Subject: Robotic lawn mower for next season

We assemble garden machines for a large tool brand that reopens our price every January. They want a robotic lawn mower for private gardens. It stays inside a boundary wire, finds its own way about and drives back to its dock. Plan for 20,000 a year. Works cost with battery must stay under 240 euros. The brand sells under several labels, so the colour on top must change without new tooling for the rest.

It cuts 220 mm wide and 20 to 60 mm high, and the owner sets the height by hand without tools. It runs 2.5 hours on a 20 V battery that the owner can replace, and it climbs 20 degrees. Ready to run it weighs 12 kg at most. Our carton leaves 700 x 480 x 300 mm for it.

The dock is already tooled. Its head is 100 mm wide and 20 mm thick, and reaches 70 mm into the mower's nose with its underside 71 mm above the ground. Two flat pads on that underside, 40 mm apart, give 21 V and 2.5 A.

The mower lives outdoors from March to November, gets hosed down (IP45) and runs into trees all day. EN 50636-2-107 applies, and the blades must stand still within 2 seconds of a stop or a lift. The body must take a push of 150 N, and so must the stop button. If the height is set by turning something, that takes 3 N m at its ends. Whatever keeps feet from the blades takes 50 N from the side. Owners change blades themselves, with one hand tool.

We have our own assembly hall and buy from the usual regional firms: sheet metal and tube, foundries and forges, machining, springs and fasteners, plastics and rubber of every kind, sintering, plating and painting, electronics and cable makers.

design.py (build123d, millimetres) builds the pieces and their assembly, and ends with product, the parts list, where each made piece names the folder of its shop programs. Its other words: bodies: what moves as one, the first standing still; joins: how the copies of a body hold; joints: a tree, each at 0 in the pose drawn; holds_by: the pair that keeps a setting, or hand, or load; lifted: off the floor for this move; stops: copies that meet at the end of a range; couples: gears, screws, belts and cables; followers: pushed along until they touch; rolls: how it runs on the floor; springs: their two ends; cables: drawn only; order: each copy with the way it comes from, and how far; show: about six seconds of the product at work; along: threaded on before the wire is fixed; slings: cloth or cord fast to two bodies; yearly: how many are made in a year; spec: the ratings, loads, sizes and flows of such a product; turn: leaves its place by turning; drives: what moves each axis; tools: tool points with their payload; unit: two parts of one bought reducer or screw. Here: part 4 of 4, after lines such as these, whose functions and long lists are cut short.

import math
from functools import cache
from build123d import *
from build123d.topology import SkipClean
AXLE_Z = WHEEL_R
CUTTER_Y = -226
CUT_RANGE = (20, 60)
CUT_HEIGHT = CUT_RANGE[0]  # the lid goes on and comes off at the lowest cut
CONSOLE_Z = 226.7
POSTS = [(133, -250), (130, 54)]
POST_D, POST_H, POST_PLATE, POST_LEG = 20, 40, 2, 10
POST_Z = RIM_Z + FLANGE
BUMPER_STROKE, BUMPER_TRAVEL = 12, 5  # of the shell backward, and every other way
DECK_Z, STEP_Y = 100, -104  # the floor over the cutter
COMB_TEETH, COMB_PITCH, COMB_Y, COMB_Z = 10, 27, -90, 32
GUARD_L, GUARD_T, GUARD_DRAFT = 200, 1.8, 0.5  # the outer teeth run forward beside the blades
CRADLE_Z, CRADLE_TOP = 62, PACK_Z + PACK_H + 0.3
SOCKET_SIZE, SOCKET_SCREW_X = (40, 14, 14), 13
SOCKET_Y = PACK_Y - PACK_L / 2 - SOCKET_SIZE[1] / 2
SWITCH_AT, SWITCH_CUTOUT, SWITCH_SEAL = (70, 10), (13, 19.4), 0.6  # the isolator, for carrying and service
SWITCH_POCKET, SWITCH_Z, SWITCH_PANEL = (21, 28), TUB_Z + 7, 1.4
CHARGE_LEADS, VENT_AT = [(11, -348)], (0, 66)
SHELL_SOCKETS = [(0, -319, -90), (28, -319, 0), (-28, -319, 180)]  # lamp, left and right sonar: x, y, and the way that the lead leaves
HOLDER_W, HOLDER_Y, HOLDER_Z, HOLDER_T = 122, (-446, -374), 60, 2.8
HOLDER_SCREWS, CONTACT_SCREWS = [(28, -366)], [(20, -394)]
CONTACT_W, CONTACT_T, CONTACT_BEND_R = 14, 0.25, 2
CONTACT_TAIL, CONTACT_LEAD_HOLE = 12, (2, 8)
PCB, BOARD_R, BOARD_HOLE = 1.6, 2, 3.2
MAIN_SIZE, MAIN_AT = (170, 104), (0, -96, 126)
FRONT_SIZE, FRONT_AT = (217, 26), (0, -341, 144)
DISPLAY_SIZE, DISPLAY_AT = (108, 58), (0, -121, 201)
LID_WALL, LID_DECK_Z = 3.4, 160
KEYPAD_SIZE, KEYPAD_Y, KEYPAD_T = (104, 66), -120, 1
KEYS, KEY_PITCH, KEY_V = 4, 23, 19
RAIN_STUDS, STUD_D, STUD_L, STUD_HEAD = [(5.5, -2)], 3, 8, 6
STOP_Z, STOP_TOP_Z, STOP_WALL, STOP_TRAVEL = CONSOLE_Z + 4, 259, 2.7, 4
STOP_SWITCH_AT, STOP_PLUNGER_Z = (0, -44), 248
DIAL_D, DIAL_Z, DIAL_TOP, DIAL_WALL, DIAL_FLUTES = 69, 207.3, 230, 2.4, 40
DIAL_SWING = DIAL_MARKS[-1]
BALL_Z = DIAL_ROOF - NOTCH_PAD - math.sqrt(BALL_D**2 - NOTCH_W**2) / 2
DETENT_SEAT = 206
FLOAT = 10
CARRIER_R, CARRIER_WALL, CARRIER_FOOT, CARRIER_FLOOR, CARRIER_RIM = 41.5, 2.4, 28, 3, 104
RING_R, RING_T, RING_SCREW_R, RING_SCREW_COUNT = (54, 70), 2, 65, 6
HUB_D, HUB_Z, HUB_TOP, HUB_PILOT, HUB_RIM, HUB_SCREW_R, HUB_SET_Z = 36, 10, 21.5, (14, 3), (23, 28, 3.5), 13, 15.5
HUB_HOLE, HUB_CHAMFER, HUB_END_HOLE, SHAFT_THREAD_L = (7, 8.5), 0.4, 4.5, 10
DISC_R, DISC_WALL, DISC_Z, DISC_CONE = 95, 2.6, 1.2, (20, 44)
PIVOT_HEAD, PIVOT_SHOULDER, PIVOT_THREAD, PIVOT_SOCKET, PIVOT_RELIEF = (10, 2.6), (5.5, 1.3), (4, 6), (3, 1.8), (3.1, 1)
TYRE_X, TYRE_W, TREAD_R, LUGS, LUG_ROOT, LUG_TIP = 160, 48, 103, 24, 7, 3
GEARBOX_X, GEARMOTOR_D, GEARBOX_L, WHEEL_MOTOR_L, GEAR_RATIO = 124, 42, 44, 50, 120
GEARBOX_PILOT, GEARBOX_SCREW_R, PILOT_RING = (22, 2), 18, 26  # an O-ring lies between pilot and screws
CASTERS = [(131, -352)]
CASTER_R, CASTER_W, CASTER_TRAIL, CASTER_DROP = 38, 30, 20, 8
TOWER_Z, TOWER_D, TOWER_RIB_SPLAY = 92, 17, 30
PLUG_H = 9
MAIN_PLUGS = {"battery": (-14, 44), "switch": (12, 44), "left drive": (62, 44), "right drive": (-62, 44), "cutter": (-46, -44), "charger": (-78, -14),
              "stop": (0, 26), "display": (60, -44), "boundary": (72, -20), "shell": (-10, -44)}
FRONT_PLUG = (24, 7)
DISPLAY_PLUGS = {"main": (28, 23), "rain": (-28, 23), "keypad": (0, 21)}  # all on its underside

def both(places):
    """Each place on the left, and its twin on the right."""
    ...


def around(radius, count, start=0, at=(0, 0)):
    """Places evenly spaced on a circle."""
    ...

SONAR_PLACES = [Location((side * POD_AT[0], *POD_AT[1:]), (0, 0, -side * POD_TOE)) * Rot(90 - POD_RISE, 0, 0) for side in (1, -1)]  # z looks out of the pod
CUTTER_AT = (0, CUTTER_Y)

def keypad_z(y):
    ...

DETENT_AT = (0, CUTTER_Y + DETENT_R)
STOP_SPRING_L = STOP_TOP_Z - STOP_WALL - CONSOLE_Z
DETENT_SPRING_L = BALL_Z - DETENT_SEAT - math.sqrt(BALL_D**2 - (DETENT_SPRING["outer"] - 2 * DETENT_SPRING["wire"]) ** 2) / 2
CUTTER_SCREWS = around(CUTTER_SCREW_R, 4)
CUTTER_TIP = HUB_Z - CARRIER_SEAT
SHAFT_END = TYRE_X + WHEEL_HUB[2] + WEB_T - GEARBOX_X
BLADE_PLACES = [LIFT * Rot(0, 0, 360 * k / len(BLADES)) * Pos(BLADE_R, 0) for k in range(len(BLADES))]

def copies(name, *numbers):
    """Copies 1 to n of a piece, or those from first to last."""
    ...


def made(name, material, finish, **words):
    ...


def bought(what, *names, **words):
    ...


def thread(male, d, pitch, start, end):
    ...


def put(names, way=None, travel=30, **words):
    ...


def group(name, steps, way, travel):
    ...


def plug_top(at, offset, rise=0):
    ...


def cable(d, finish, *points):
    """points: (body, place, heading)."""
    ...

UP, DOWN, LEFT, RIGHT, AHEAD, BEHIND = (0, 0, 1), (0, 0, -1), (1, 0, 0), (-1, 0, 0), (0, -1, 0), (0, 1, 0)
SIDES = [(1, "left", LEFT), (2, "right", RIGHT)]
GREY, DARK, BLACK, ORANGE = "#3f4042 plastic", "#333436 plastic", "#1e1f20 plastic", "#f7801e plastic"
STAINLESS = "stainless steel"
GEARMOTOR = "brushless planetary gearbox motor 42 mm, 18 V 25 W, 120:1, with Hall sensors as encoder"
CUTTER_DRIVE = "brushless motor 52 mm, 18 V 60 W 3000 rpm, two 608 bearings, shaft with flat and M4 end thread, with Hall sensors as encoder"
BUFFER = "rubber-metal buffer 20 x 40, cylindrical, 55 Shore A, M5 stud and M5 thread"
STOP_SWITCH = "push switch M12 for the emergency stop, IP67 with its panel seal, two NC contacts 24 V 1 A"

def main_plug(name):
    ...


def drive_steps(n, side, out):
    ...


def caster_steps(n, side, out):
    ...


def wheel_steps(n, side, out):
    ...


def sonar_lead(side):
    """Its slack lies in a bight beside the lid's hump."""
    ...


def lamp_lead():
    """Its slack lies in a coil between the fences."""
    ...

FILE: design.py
def socket_lead(k):
    """From a socket in the lid, round the cutter, to the plug that the three share."""
    x, y, _ = SHELL_SOCKETS[k]
    z = 3 * (0, -1, 1)[k]
    return cable(2.4, "grey rubber", ("chassis", (x, y, LID_DECK_Z - 14), DOWN), ("chassis", (x + 16, y + 6, 129 + z), (1, 0.2, 0)), ("chassis", (70, -303, 127 + z), (1, 0.6, 0)),
                 ("chassis", (95, -265, 126 + z), BEHIND), ("chassis", (95, -195, 140 + z), BEHIND), ("chassis", (60, -156, 153 + z), (-1, 0.2, 0)),
                 ("chassis", (6, -143, 153 + z), (-1, 0.2, 0)), ("chassis", plug_top(MAIN_AT, (MAIN_PLUGS["shell"][0] - z, MAIN_PLUGS["shell"][1])), DOWN))


def under_display(name, aside=0):
    x, y = DISPLAY_PLUGS[name]
    return "chassis", (DISPLAY_AT[0] + x + aside, DISPLAY_AT[1] + y, DISPLAY_AT[2] - PLUG_H + 2)


# The electrics. Pack: 18 V nominal, 21 V full, through the main switch, a 10 A fuse and the power latch to the drive rail (6 A at rated load) on the main board.
# The keypad's first key closes the latch; the controller holds it, and lets it go when the mower is switched off or stranded.
# Charger: 21 V 2.5 A from the two contacts, through a fuse, a diode and a transistor to the pack's side of the latch, behind the main switch. It is open unless the controller and the safety latch both allow it.
# 5 V 1 A from a step-down converter, which the drive rail or the dock feeds, goes to the motors' Hall sensors, and through a resetting fuse of 0.25 A to light and sonars;
# 3.3 V 0.5 A from a regulator feeds the controller with its radio, the display and the boundary board.
# Left and right wheel motor (1.4 A, limited to 2.5 A) and cutter motor (3.3 A, limited to 6.6 A): a three-phase bridge each, on 8-core leads with their Hall sensors. They brake by shorting the windings.
# Safety latch, in hardware: the stop switch's first contact, both casters dropping, or the controller's watchdog trips it; it cuts the cutter's supply and brakes all three bridges until it is armed anew.
# The stop switch's second contact is read by the controller, which arms the latch only after the keypad has cleared the stop (4-core lead).
# Boundary coils, lift and bumper Hall sensors: boundary board, by an 8-core lead. Keys, display and rain electrodes: display board, by a 6-core lead.
# Light and both sonars: each has its own lead, with a sealed plug on the lid. The leads to the shell let it rise 250, and those to the lid let that rise 150, while they are plugged.
CABLES = [
    cable(5, "red rubber", ("chassis", (0, SOCKET_Y - SOCKET_SIZE[1] / 2, CRADLE_TOP - 9), (0, -1, 1)), ("chassis", (-1, SOCKET_Y - 15, CRADLE_TOP + 4), UP), ("chassis", (-8, -34, 116), (0, 0.3, 1)),
          ("chassis", (-12, -27, 140), UP), ("chassis", (-13, -39, 153), AHEAD), main_plug("battery")),
    cable(5, "black rubber", ("chassis", (*SWITCH_AT, SWITCH_Z + 17 - SWITCH_SEAL), UP), ("chassis", (70, -6, 85), AHEAD), ("chassis", (58, -30, 92), (-1, -0.3, 0.4)), ("chassis", (24, -30, 112), (-0.5, 0, 1)),
          ("chassis", (14, -27, 140), UP), ("chassis", (13, -39, 153), AHEAD), main_plug("switch")),
    *[cable(4, "black rubber", ("chassis", (side * (GEARBOX_X - GEARBOX_L - WHEEL_MOTOR_L), 4, AXLE_Z + 8), (-side, 0, 0)), ("chassis", (side * 16, 2, 135), UP),
            ("chassis", (side * 38, -14, 153), (side, -0.8, 0)), ("chassis", (side * 56, -39, 153), (side * 0.5, -1, 0)), main_plug(f"{name} drive")) for side, name in ((1, "left"), (-1, "right"))],
    cable(4.6, "black rubber", ("carrier", (-18.4, CUTTER_Y + 18.4, CUT_HEIGHT + 55), (-1, 1, 1)), ("carrier", (-26.1, CUTTER_Y + 26.1, CUT_HEIGHT + 74), UP),
          ("carrier", (-26.3, CUTTER_Y + 26.3, CUT_HEIGHT + 110), UP), ("chassis", (-44, -166, 180), (-0.2, 1, 0)), main_plug("cutter")),
    cable(3, "red rubber", ("chassis", (*STOP_SWITCH_AT, CONSOLE_Z - 24), DOWN), ("chassis", (-7, -32, 182), (-0.6, 1, -0.4)), ("chassis", (-42, 4, 176), RIGHT),
          ("chassis", (-74, -32, 174), AHEAD), ("chassis", (-48, -76, 170), (1, -0.3, 0)), ("chassis", (-14, -74, 160), (1, 0.2, -0.6)), main_plug("stop")),
    cable(3.6, "grey rubber", (*under_display("main"), DOWN), ("chassis", (33, -82, 178), BEHIND), ("chassis", (38, -20, 178), BEHIND), ("chassis", (58, 2, 176), LEFT),
          ("chassis", (78, -24, 174), AHEAD), ("chassis", (68, -118, 164), (-0.3, -1, -0.3)), main_plug("display")),
    # The keypad's tail is a flat foil, 9 wide, that turns round the display board's rear edge into its socket
    cable(0.3, "white plastic", ("chassis", (0, KEYPAD_Y + KEY_V + 6, keypad_z(KEYPAD_Y + KEY_V + 6) - KEYPAD_T), DOWN), ("chassis", (0, -84, DISPLAY_AT[2] + 4), DOWN),
          ("chassis", (0, -90, DISPLAY_AT[2] - 1.3), AHEAD), ("chassis", (0, DISPLAY_AT[1] + DISPLAY_PLUGS["keypad"][1] + 3, DISPLAY_AT[2] - 1.3), AHEAD)),
    *[cable(1.2, "blue rubber", ("chassis", (x, y, CONSOLE_Z - 8), DOWN), ("chassis", (x / 2 - 22, -14 + x / 4, 208), (-1, -0.6, 0)), ("chassis", (x / 4 - 34, -46, 204), AHEAD),
            ("chassis", (x / 4 - 29, -88, 186), AHEAD), (*under_display("rain", x / 5), UP)) for x, y in both(RAIN_STUDS)],
    cable(3.4, "grey rubber", ("chassis", plug_top(FRONT_AT, FRONT_PLUG, -PCB - 2 * PLUG_H + 1), DOWN), ("chassis", (44, -322, 128), (1, 0.6, 0)), ("chassis", (100, -290, 135), BEHIND),
          ("chassis", (100, -170, 135), BEHIND), ("chassis", (82, -124, 149), (-1, 1, 0)), main_plug("boundary")),
    *[cable(3, finish, ("chassis", (x, y + CONTACT_LEAD_HOLE[1], HOLDER_Z + HOLDER_T + CONTACT_T), UP), ("chassis", (x / 6, HOLDER_Y[1] - 1, DECK_Z - 9), BEHIND),
            ("chassis", (hole[0], hole[1] - 9, DECK_Z - 14), BEHIND), ("chassis", (*hole, DECK_Z - 5), UP), ("chassis", (*hole, DECK_Z + 8), UP),
            ("chassis", (-36, -330 + x / 10, 120), (-1, 0.4, 0)), ("chassis", (-100 + x / 10, -285, 125), BEHIND), ("chassis", (-100 + x / 10, -170, 135), BEHIND),
            ("chassis", (-87 + x / 10, -120, 149), (1, 1, 0)), ("chassis", plug_top(MAIN_AT, (MAIN_PLUGS["charger"][0] + x / 10, MAIN_PLUGS["charger"][1])), DOWN))
      for (x, y), hole, finish in zip(both(CONTACT_SCREWS), both(CHARGE_LEADS), ("red rubber", "black rubber"))],
    *[socket_lead(k) for k in range(len(SHELL_SOCKETS))], lamp_lead(), sonar_lead(1), sonar_lead(-1)]

product = {
    "name": "Robotic lawn mower",
    "yearly": 20000,
    "pieces": {
        **made("Skirt", "ASA", GREY), **made("Cover", "ASA", ORANGE), **made("Bezel", "ASA", DARK), **made("Tail strip", "acrylic", "#4a1512 plastic"), **made("Light lens", "PC", "white plastic"),
        **made("Chassis tub", "PP-GF30", BLACK), **made("Chassis lid", "ASA", DARK), **made("Battery hatch", "PA6-GF30", DARK),
        **made("Hatch gasket", "foam", "black rubber"),  # closed-cell EPDM with an adhesive back
        **made("Battery cradle", "ABS V0", BLACK), **made("Contact holder", "PA6-GF30", BLACK), **made("Charging contact", "phosphor bronze", "nickel", flexible=True),
        **made("Stop button", "ASA", "#d01c1c plastic"), **made("Stop spring", "stainless steel 304", STAINLESS), **made("Display window", "PC", "#1c2420 plastic"),
        **made("Rain electrode", "stainless steel 304", STAINLESS), **made("Stop stem", "stainless steel 304", STAINLESS),
        **made("Height dial", "ASA", ORANGE), **made("Dial cap", "ASA", ORANGE), **made("Scale ring", "ASA", DARK), **made("Detent spring", "stainless steel 304", STAINLESS),
        **made("Height drum", "acetal (POM)", BLACK), **made("Motor carrier", "PA6-GF30", BLACK), **made("Bellows", "rubber EPDM", "black rubber"),
        **made("Clamp ring", "galvanised steel DX51D", "zinc steel"), **made("Wheel hub", "sintered stainless steel", STAINLESS),
        **made("Blade shield", "PP", BLACK), **made("Disc hub", "aluminium 6061-T6", "aluminium"), **made("Cutting disc", "PA6-GF30", BLACK), **made("Blade", "stainless steel 420", STAINLESS),
        **made("Blade screw", "stainless steel 304", STAINLESS, threads=[thread(True, 4, 0.7, (0, 0, -PIVOT_THREAD[1]), (0, 0, -PIVOT_RELIEF[1]))]),  # fitted with thread lock
        **made("Motor mount", "PA6-GF30", BLACK), **made("Drive wheel", "ASA", ORANGE), **made("Tyre", "rubber NR", "black rubber"), **made("Wheel cover", "ASA", DARK),
        **made("Caster fork", "PA6-GF30", BLACK), **made("Caster wheel", "PP", BLACK), **made("Caster stem", "stainless steel 304", STAINLESS),
        **made("Caster axle", "stainless steel 304", STAINLESS),
        **made("Main board", "FR4", "green"), **made("Boundary board", "FR4", "green"), **made("Display board", "FR4", "green"), **made("Light board", "FR4", "white"),
        **bought(GEARMOTOR, "Wheel gearbox", material="steel", finish="blackened steel", grams=190, threads=[thread(False, 3, 0.5, (*p, 0), (*p, -8)) for p in around(GEARBOX_SCREW_R, 4, 45)]),
        **bought(GEARMOTOR, "Wheel shaft", material="steel", finish="steel", grams=150, threads=[thread(False, 6, 1, (0, 0, SHAFT_END), (0, 0, SHAFT_END - 14))]),
        **bought(GEARMOTOR, "Wheel motor stator", material="steel", finish="zinc steel", grams=230),
        **bought(GEARMOTOR, "Wheel motor rotor", material="steel", finish="steel", grams=85),
        **bought(CUTTER_DRIVE, "Cutter motor stator", material="steel", finish="zinc steel", grams=310, threads=[thread(False, 4, 0.7, (*p, 0), (*p, 7)) for p in CUTTER_SCREWS]),
        **bought(CUTTER_DRIVE, "Cutter motor rotor", material="steel", finish="steel", grams=130, threads=[thread(False, 4, 0.7, (0, 0, CUTTER_TIP), (0, 0, CUTTER_TIP + SHAFT_THREAD_L))]),
        **bought("lithium-ion battery pack 18 V 5 Ah (20 V max, 5S2P), with protection board, thermistor and pull tab", "Battery pack", material="ABS", finish="blue plastic", grams=720),
        **bought("blade socket for the battery pack, 3 poles, 15 A", "Battery socket", material="PA6", finish=BLACK, grams=12),
        **bought(STOP_SWITCH, "Stop switch", material="PA6", finish=BLACK, grams=9, threads=[thread(True, 12, 1, (0, 0, 0), (0, 0, -14))]),
        **bought(STOP_SWITCH, "Stop switch plunger", material="PA6", finish="red plastic", grams=1),
        **bought("membrane keypad, 4 keys, the first with two contacts, 8-way tail of 1.0 pitch, self-adhesive", "Keypad", material="PET", finish="#26272a plastic", grams=6),
        **bought("ultrasonic sensor 14 mm, 40 kHz, sealed, with driver, 5 V 15 mA, 3.3 V signal", "Ultrasonic sensor", material="aluminium", finish="#e9dcd8 paint", grams=4),
        **bought(BUFFER, "Shell post", material="rubber NR", finish="black rubber", grams=18, threads=[thread(False, 5, 0.8, (0, 0, 0), (0, 0, 10))]),
        **bought(BUFFER, "Shell post head", material="steel", finish="zinc steel", grams=6, threads=[thread(True, 5, 0.8, (0, 0, 0), (0, 0, 7))]),
        **bought("snap-in rocker switch 19 x 13, IP65, 24 V 10 A, for panels of 1.25 to 2", "Main switch", material="PA6", finish=BLACK, grams=5),
        **bought("panel seal for a rocker switch 19 x 13", "Switch seal", material="rubber EPDM", finish="black rubber", grams=0.2),
        **bought("closed-cell EPDM foam cord 3.5 mm, joined to a ring", "Seal cord", material="foam", finish="black rubber", grams=7),
        **bought("membrane grommet M12, IP67, for cables of 3 to 5 mm", "Grommet", material="rubber EPDM", finish="black rubber", grams=1),
        **bought("self-adhesive vent membrane 14 mm", "Vent membrane", material="PET", finish="white plastic", grams=0.1),
        **bought("shaft seal 12 x 26 x 6", "Wheel shaft seal", material="rubber NBR", finish="black rubber", grams=4),
        **bought("shaft seal 8 x 16 x 5", "Cutter shaft seal", material="rubber NBR", finish="black rubber", grams=2),
        **bought("rod seal 5 x 9 x 3", "Stop stem seal", material="rubber NBR", finish="black rubber", grams=0.1),
        **bought("plain bush 5 x 7 x 5, reamed to 5.2 in line after pressing", "Stop bush", material="acetal (POM)", finish="white plastic", grams=0.1),
        **bought("linear ball bushing LM6LUU, 6 x 12 x 35, greased and sealed", "Ball bushing", material="steel", finish="steel", grams=16),
        **bought("retaining ring DIN 471, 12 x 1", "Bushing ring", material="stainless spring steel 301", finish=STAINLESS, grams=0.5, flexible=True),
        **bought("hardened and ground linear shaft 6 h6 x 100", "Guide rod", material="hardened shaft steel", finish="steel", grams=22),
        **bought("countersunk ring magnet 20 x 5 for M4, NdFeB N42, north pole on the countersunk face, epoxy coated", "Lift magnet", material="steel", finish=BLACK, grams=11),
        **bought("panel socket M8, 3 poles, IP67, with its M12 panel seal", "Shell socket", material="brass C360", finish="nickel", grams=8,
                 threads=[thread(True, 12, 1, (0, 0, 0), (0, 0, -11)), thread(False, 8, 1, (0, 0, 3), (0, 0, -3))]),
        **bought("angled plug M8, 3 poles, IP67, moulded on its lead", "Shell plug", material="PA6", finish=BLACK, grams=5, threads=[thread(True, 8, 1, (0, 0, 3), (0, 0, -2))]),
        **bought("polyurethane potting resin", "Lamp potting", material="resin", finish=BLACK, grams=5),
        **bought("pan head screw M5 x 16 with captive toothed lock washer", "Post screw with lock washer", material="stainless steel 304", finish=STAINLESS, grams=4,
                 threads=[thread(True, 5, 0.8, (0, 0, 0), (0, 0, -15))]),
        **bought("flanged plain bush 10 x 12 x 12, flange 18 x 1", "Caster bush", material="acetal (POM)", finish="white plastic", grams=0.8),
        **bought("grooved pin ISO 8745, 4 x 20", "Lift pin", material="steel", finish="steel", grams=2),
        **bought("large washer ISO 7093, 6.4 x 18 x 1.6", "Wheel washer", material="stainless steel 304", finish=STAINLESS, grams=2.8),
        **bought("large washer ISO 7093, 4.3 x 12 x 1", "Stem washer", material="stainless steel 304", finish=STAINLESS, grams=0.8),
        **bought("BEARING 6901", "Wheel bearing inner ring", "Wheel bearing outer ring"),
        **bought("ORING 42x2", "Gearbox O-ring"), **bought("ORING 45x1.5", "Motor O-ring"), **bought("ORING 11x1.5", "Spindle O-ring"), **bought("ORING 3x1", "Electrode O-ring"),
        **bought("ORING 26x1.5", "Gearbox pilot O-ring"), **bought("ORING 20x1.5", "Motor pilot O-ring"), **bought("BALL 5", "Detent ball", finish=STAINLESS), **bought("MAGNET 10x5", "Bumper magnet"),
        **bought("DIN6799 9", "Spindle clip", finish=STAINLESS), **bought("DIN6799 4", "Stop clip", finish=STAINLESS),
        **bought("DIN6799 5", "Axle clip", finish=STAINLESS), **bought("INSERT M4x6", "Blade insert"), **bought("INSERT M5x8", "Post insert"),
        **bought("TAPPING 4.2x13", "Lid screw", "Holder screw", "Mount screw", "Dial screw", finish=STAINLESS), **bought("TAPPING 4.2x16", "Hatch screw", finish="black stainless steel"),
        **bought("TAPPING 3.5x9.5", "Cover screw", "Bezel screw", finish=STAINLESS),
        **bought("TAPPING 2.9x9.5", "Cradle screw", "Socket screw", "Main board screw", "Boundary board screw", "Display board screw", "Contact screw", "Ring screw", finish=STAINLESS),
        **bought("TAPPING 2.9x13", "Shield screw", finish=STAINLESS),
        **bought("ISO4762 M3x10", "Gearbox screw with thread lock", finish=STAINLESS), **bought("ISO7380 M4x8", "Cutter motor screw with thread lock", "Disc screw with thread lock", finish=STAINLESS),
        **bought("ISO7380 M4x10", "Hub end screw with thread lock", finish=STAINLESS), **bought("ISO7380 M6x12", "Wheel screw with nylon patch", finish=STAINLESS),
        **bought("ISO4026 M4x12", "Hub set screw with thread lock", finish=STAINLESS), **bought("ISO10642 M4x12", "Magnet screw with thread lock", finish=STAINLESS),
        **bought("ISO4035 M12x1", "Stop switch nut", "Shell socket nut")},

    "bodies": {
        "chassis": ["Chassis tub-1"],
        "shell": ["Skirt-1", "Cover-1", "Bezel-1", "Tail strip-1", "Light lens-1", "Light board-1", "Lamp potting-1", *copies("Ultrasonic sensor", 2),
                  *copies("Cover screw", 8), *copies("Bezel screw", 6), *copies("Bumper magnet", 2), *copies("Post insert", 4), *copies("Shell post head", 4)],
        "carrier": ["Motor carrier-1", "Lift pin-1", "Cutter shaft seal-1", "Motor O-ring-1", "Motor pilot O-ring-1", "Cutter motor stator-1", *copies("Cutter motor screw with thread lock", 4),
                    *copies("Ball bushing", 2), *copies("Bushing ring", 4), "Bellows-1", "Blade shield-1", *copies("Shield screw", 4)],
        "disc": ["Cutting disc-1", "Cutter motor rotor-1", "Disc hub-1", "Hub end screw with thread lock-1", "Hub set screw with thread lock-1",
                 *copies("Disc screw with thread lock", 3), *copies("Blade insert", 3), *copies("Blade screw", 3)],
        **{f"blade {n}": [f"Blade-{n}"] for n in (1, 2, 3)},
        "dial": ["Height dial-1", "Height drum-1", "Spindle clip-1", "Dial screw-1", "Dial cap-1"],
        "detent": ["Detent ball-1"],
        "plunger": ["Stop switch plunger-1"],
        "stop button": ["Stop button-1", *copies("Stop stem", 2), *copies("Stop clip", 2)],
        **{f"{side} {body}": [f"{piece}-{n}" for piece in pieces] for n, side, _ in SIDES for body, pieces in (
            ("wheel", ("Drive wheel", "Wheel hub", "Tyre", "Wheel cover", "Wheel shaft", "Wheel bearing inner ring", "Wheel washer", "Wheel screw with nylon patch")),
            ("rotor", ("Wheel motor rotor",)),
            ("caster", ("Caster fork", "Caster stem", "Stem washer", "Lift magnet", "Magnet screw with thread lock", "Caster axle", "Axle clip")),
            ("caster wheel", ("Caster wheel",)))}},
    "joins": [
        # The grommets are buttoned in, with a lip behind the wall
        *[[name, "Chassis tub-1", "press"] for name in (*copies("Caster bush", 4), "Guide rod-1", *copies("Grommet", 2))],
        ["Main switch-1", "Chassis tub-1", "snap"],
        *[[name, "Chassis lid-1", "press"] for name in (*copies("Rain electrode", 2), *copies("Stop stem seal", 2), *copies("Stop bush", 4))],
        *[[name, "Stop button-1", "press"] for name in copies("Stop stem", 2)],
        *[[name, "Chassis lid-1", "glue"] for name in ("Keypad-1", "Display window-1", "Scale ring-1", "Vent membrane-1")],
        ["Dial cap-1", "Height dial-1", "glue"],  # on an adhesive pad, and prised off to reach the screw
        *[[name, "Motor carrier-1", "press"] for name in ("Lift pin-1", "Cutter shaft seal-1", *copies("Ball bushing", 2))],
        *[[ring, bushing, "snap"] for ring, bushing in zip(copies("Bushing ring", 4), 2 * copies("Ball bushing", 2))],
        # The knurled inserts are set hot
        *[[name, "Cutting disc-1", "press"] for name in copies("Blade insert", 3)],
        *[[name, "Skirt-1", "press"] for name in copies("Post insert", 4)], *[[name, "Skirt-1", "glue"] for name in copies("Bumper magnet", 2)],
        *[[name, "Cover-1", "glue"] for name in (*copies("Ultrasonic sensor", 2), "Tail strip-1")],
        ["Light lens-1", "Bezel-1", "glue"], *[["Lamp potting-1", name, "glue"] for name in ("Light lens-1", "Light board-1")], ["Hatch gasket-1", "Battery hatch-1", "glue"],
        # Wicking anaerobic retaining compound fixes the bearing's inner ring on the shaft, before the seal goes on.
        # The tyre is stretched over its rim and keyed to it
        *[[f"{a}-{n}", f"{b}-{n}", how] for n in (1, 2) for a, b, how in (
            ("Wheel bearing outer ring", "Motor mount", "press"), ("Wheel shaft seal", "Motor mount", "press"), ("Wheel bearing inner ring", "Wheel shaft", "glue"),
            ("Tyre", "Drive wheel", "press"), ("Wheel cover", "Drive wheel", "snap"), ("Caster stem", "Caster fork", "press"))]],
    "joints": [
        *[joint for (n, side, out), (x, y) in zip(SIDES, both(CASTERS)) for joint in (
            {"name": f"{side} wheel", "type": "hinge", "on": "chassis", "moves": f"{side} wheel", "at": [out[0] * (TYRE_X + TYRE_W / 2), 0, AXLE_Z], "axis": LEFT},
            {"name": f"{side} rotor", "type": "hinge", "on": "chassis", "moves": f"{side} rotor", "at": [out[0] * (GEARBOX_X - GEARBOX_L), 0, AXLE_Z], "axis": LEFT},
            {"name": f"{side} caster", "type": "turn-slide", "on": "chassis", "moves": f"{side} caster", "at": [x, y, TOWER_Z], "axis": UP, "range": {"slide": [-CASTER_DROP, 0], "turn": [-180, 180]},
             "holds_by": "load", "lifted": True},  # it swivels without end
            {"name": f"{side} caster wheel", "type": "hinge", "on": f"{side} caster", "moves": f"{side} caster wheel", "at": [x, y + CASTER_TRAIL, CASTER_R], "axis": LEFT})],
        {"name": "height dial", "type": "hinge", "on": "chassis", "moves": "dial", "at": [*CUTTER_AT, DIAL_Z], "axis": UP, "range": [-DIAL_SWING, 0], "holds_by": ["Detent ball-1", "Height dial-1"]},
        {"name": "detent", "type": "slide", "on": "chassis", "moves": "detent", "at": [*DETENT_AT, BALL_Z], "axis": UP, "range": [-1, 0.2]},
        {"name": "cutter lift", "type": "slide", "on": "chassis", "moves": "carrier", "at": [*CUTTER_AT, CUT_HEIGHT + CARRIER_RIM], "axis": UP, "range": [0, CUT_RANGE[1] + FLOAT - CUT_HEIGHT]},
        {"name": "cutting disc", "type": "hinge", "on": "carrier", "moves": "disc", "at": [*CUTTER_AT, CUT_HEIGHT], "axis": UP},
        *[{"name": f"blade {k + 1}", "type": "hinge", "on": "disc", "moves": f"blade {k + 1}", "at": list(place.position), "axis": UP} for k, place in enumerate(BLADE_PLACES)],
        {"name": "stop button", "type": "slide", "on": "chassis", "moves": "stop button", "at": [*STOP_SWITCH_AT, STOP_Z], "axis": UP, "range": [-STOP_TRAVEL, 0]},
        {"name": "stop switch", "type": "slide", "on": "chassis", "moves": "plunger", "at": [*STOP_SWITCH_AT, STOP_Z], "axis": UP, "range": [-STOP_TRAVEL - 1, 0]},
        # The shell also gives sideways, as far as the fences and the rear ears let it
        {"name": "bumper", "type": "slide", "on": "chassis", "moves": "shell", "at": [*CUTTER_AT, POST_Z + POST_H], "axis": BEHIND, "range": [-BUMPER_TRAVEL, BUMPER_STROKE]}],
    "stops": [
        *[{"joint": "height dial", "at": at, "between": ["Height dial-1", "Chassis lid-1"]} for at in (-DIAL_SWING, 0)],
        {"joint": "cutter lift", "at": 0, "between": ["Ball bushing-1", "Chassis tub-1"]},
        {"joint": "cutter lift", "at": CUT_RANGE[1] + FLOAT - CUT_HEIGHT, "between": ["Ball bushing-1", "Chassis lid-1"]},
        {"joint": "stop button", "at": -STOP_TRAVEL, "between": ["Stop button-1", "Chassis lid-1"]}, {"joint": "stop button", "at": 0, "between": ["Stop clip-1", "Chassis lid-1"]},
        *[{"joint": "bumper", "at": at, "between": ["Skirt-1", "Chassis lid-1"]} for at in (-BUMPER_TRAVEL, BUMPER_STROKE)]],
    "couples": [{"follows": f"{side} rotor", "drive": f"{side} wheel", "ratio": GEAR_RATIO, "between": [f"Wheel motor rotor-{n}", f"Wheel shaft-{n}"], "unit": True} for n, side, _ in SIDES],
    "followers": [{"joint": "cutter lift", "between": ["Lift pin-1", "Height drum-1"], "toward": -1}, {"joint": "detent", "between": ["Detent ball-1", "Height dial-1"], "toward": 1},
                  {"joint": "stop switch", "between": ["Stop switch plunger-1", "Stop button-1"], "toward": 1}],
    "drives": [*[{"joint": f"{side} wheel", "by": [f"Wheel motor stator-{n}", f"Wheel motor rotor-{n}"], "rated": 4.5, "peak": 8, "speed": 192} for n, side, _ in SIDES],
               {"joint": "cutting disc", "by": ["Cutter motor stator-1", "Cutter motor rotor-1"], "rated": 0.16, "peak": 0.3, "speed": 18000}],
    "tools": [{"on": "Cutting disc-1", "at": [*CUTTER_AT, CUT_HEIGHT + HUB_Z - DISC_WALL], "payload_kg": 0}],
    "rolls": {"along": AHEAD, "wheels": [[f"{side} {joint}", f"{piece}-{n}"] for n, side, _ in SIDES for joint, piece in (("wheel", "Tyre"), ("caster wheel", "Caster wheel"))]},
    "slings": [["Bellows-1", "chassis", "carrier"]],  # a rubber boot, which folds and carries nothing
    "springs": [{"copy": "Detent spring-1", "from": ["chassis", [*DETENT_AT, DETENT_SEAT]], "to": ["detent", [*DETENT_AT, DETENT_SEAT + DETENT_SPRING_L]]},
                {"copy": "Stop spring-1", "from": ["chassis", [*STOP_SWITCH_AT, CONSOLE_Z]], "to": ["stop button", [*STOP_SWITCH_AT, CONSOLE_Z + STOP_SPRING_L]]},
                # The buffers work in shear, and are all that holds the shell
                *[{"copy": f"Shell post-{k + 1}", "from": ["chassis", [*p, POST_Z]], "to": ["shell", [*p, POST_Z + POST_H - POST_PLATE]]} for k, p in enumerate(both(POSTS))]],
    "cables": CABLES,
    "order": [
        put("Chassis tub-1"), put([*copies("Caster bush", 2), "Guide rod-1", *copies("Grommet", 2)], UP, 70), put([*copies("Caster bush", 3, 4), "Switch seal-1"], DOWN, 25), put("Main switch-1", DOWN, 30),
        *group("cradle", [put("Battery cradle-1"), put("Battery socket-1", DOWN, 30), put(copies("Socket screw", 2), UP, 15)], UP, 95), put(copies("Cradle screw", 4), UP, 100),
        *[step for side in SIDES for step in drive_steps(*side)],
        put("Bellows-1", UP, 90), put("Clamp ring-1", UP, 85), put(copies("Ring screw", RING_SCREW_COUNT), UP, 40),
        *group("carrier", [put("Motor carrier-1"), put(["Cutter shaft seal-1", *copies("Ball bushing", 2)], DOWN, 40),
                           put(copies("Bushing ring", 2), DOWN, 10), put(copies("Bushing ring", 3, 4), UP, 10), put(["Motor O-ring-1", "Motor pilot O-ring-1"], UP, 100),
                           put(["Cutter motor stator-1", "Cutter motor rotor-1"], UP, 130), put(copies("Cutter motor screw with thread lock", 4), DOWN, 15), put("Lift pin-1", BEHIND, 25)], UP, 175),
        put("Guide rod-2", UP, 60),
        put("Disc hub-1", DOWN, 25), put("Hub end screw with thread lock-1", DOWN, 15), put("Hub set screw with thread lock-1", LEFT, 20), put("Blade shield-1", DOWN, 40), put(copies("Shield screw", 4), DOWN, 35),
        *group("disc", [put("Cutting disc-1"), put(copies("Blade insert", 3), DOWN, 10), put(copies("Blade", 3), DOWN, 10), put(copies("Blade screw", 3), DOWN, 15)], DOWN, 20),
        put(copies("Disc screw with thread lock", 3), DOWN, 20),
        *group("contacts", [put("Contact holder-1"), put(copies("Charging contact", 2), UP, 40), put(copies("Contact screw", 2), UP, 50)], DOWN, 20), put(copies("Holder screw", 2), DOWN, 25),
        put(["Main board-1", "Boundary board-1"], UP, 40), put([*copies("Main board screw", 4), *copies("Boundary board screw", 2)], UP, 35), put("Seal cord-1", UP, 10),
        *group("lid", [put("Chassis lid-1"), put([*copies("Electrode O-ring", 2), *copies("Stop bush", 2), *copies("Shell socket", 3), "Vent membrane-1", "Scale ring-1"], UP, 25),
                       put([*copies("Stop bush", 3, 4), *copies("Shell socket nut", 3)], DOWN, 60), put(copies("Stop stem seal", 2), UP, 15),  # the bushes are reamed before the seals go in
                       put(copies("Rain electrode", 2), UP, 15), put("Display window-1", UP, 15), put("Keypad-1", UP, 15),
                       put(["Stop switch-1", "Stop switch plunger-1"], UP, 40), put("Stop switch nut-1", DOWN, 80), put("Stop spring-1", UP, 35),
                       *group("stop cap", [put("Stop button-1"), put(copies("Stop stem", 2), DOWN, 30)], UP, 60), put(copies("Stop clip", 2), path=[[0, 12, 0], [0, 0, -60]]),
                       put("Display board-1", DOWN, 60), put(copies("Display board screw", 4), DOWN, 65),
                       put("Height drum-1", DOWN, 80), put(["Spindle O-ring-1", "Detent spring-1"], UP, 25), put("Spindle clip-1", path=[[16, 0, 0], [0, 0, 35]]),
                       put("Detent ball-1", UP, 10), put("Height dial-1", UP, 25), put("Dial screw-1", UP, 25), put("Dial cap-1", UP, 10)], UP, 85),
        put(copies("Lid screw", 12), UP, 20),
        *[step for side in SIDES for step in caster_steps(*side)],
        put(copies("Shell plug", 3), UP, 15),  # on their leads, while the shell hangs over the lid
        *group("shell", [
            put("Skirt-1"), put([*copies("Post insert", 4), *copies("Bumper magnet", 2)], DOWN, 20),
            *[put([f"Shell post-{n}", f"Shell post head-{n}"], DOWN, 20) for n in range(1, len(both(POSTS)) + 1)],
            *group("bezel", [put("Bezel-1"), *group("light", [put("Light lens-1"), put("Light board-1", BEHIND, 10), put("Lamp potting-1", in_place="poured")], BEHIND, 14)], UP, 50),
            put(copies("Bezel screw", 6), DOWN, 20),
            *group("cover", [put("Cover-1"), *[put(f"Ultrasonic sensor-{k + 1}", (place * Pos(0, 0, 1)).position - place.position, 20) for k, place in enumerate(SONAR_PLACES)],
                             put("Tail strip-1", UP, 10)], UP, 170),
            put(copies("Cover screw", 8), DOWN, 20)], UP, 240),
        put(copies("Post screw with lock washer", 4), DOWN, 25),
        *[step for side in SIDES for step in wheel_steps(*side)],
        put("Battery pack-1", BEHIND, 180), *group("hatch", [put("Battery hatch-1"), put("Hatch gasket-1", AHEAD, 10)], BEHIND, 35), put(copies("Hatch screw", 2), BEHIND, 45)],
    "show": [{"move": {"height dial": -DIAL_SWING}, "seconds": 1}, {"move": {"height dial": -DIAL_SWING / 2}, "seconds": 0.6}, {"light": True, "seconds": 0.3},
             {"move": {"roll": 600, "cutting disc": 3600}, "seconds": 2.5, "steady": True}, {"move": {"bumper": BUMPER_STROKE}, "seconds": 0.2},
             {"move": {"bumper": 0, "roll": 350, "cutting disc": 5400, "left caster.turn": 180, "right caster.turn": 180}, "seconds": 1.3},
             {"move": {"stop button": -STOP_TRAVEL}, "seconds": 0.3}, {"move": {"stop button": 0}, "seconds": 0.3}],
    "spec": {"grams": 10600, "volts": 18, "watts": 30, "run_hours": 2.5, "ip": 45, "use": "outdoor", "rpm": 3000,
             "loads": [{"joint": "height dial", "newton_metres": 3}, {"joint": "stop button", "newtons": 150}, {"joint": "bumper", "newtons": 150},
                       {"on": "Chassis tub-1", "newtons": 50, "way": RIGHT, "at": [(COMB_TEETH - 1) / 2 * COMB_PITCH + GUARD_T / 2, CUTTER_Y, COMB_Z + 2]}]},
}
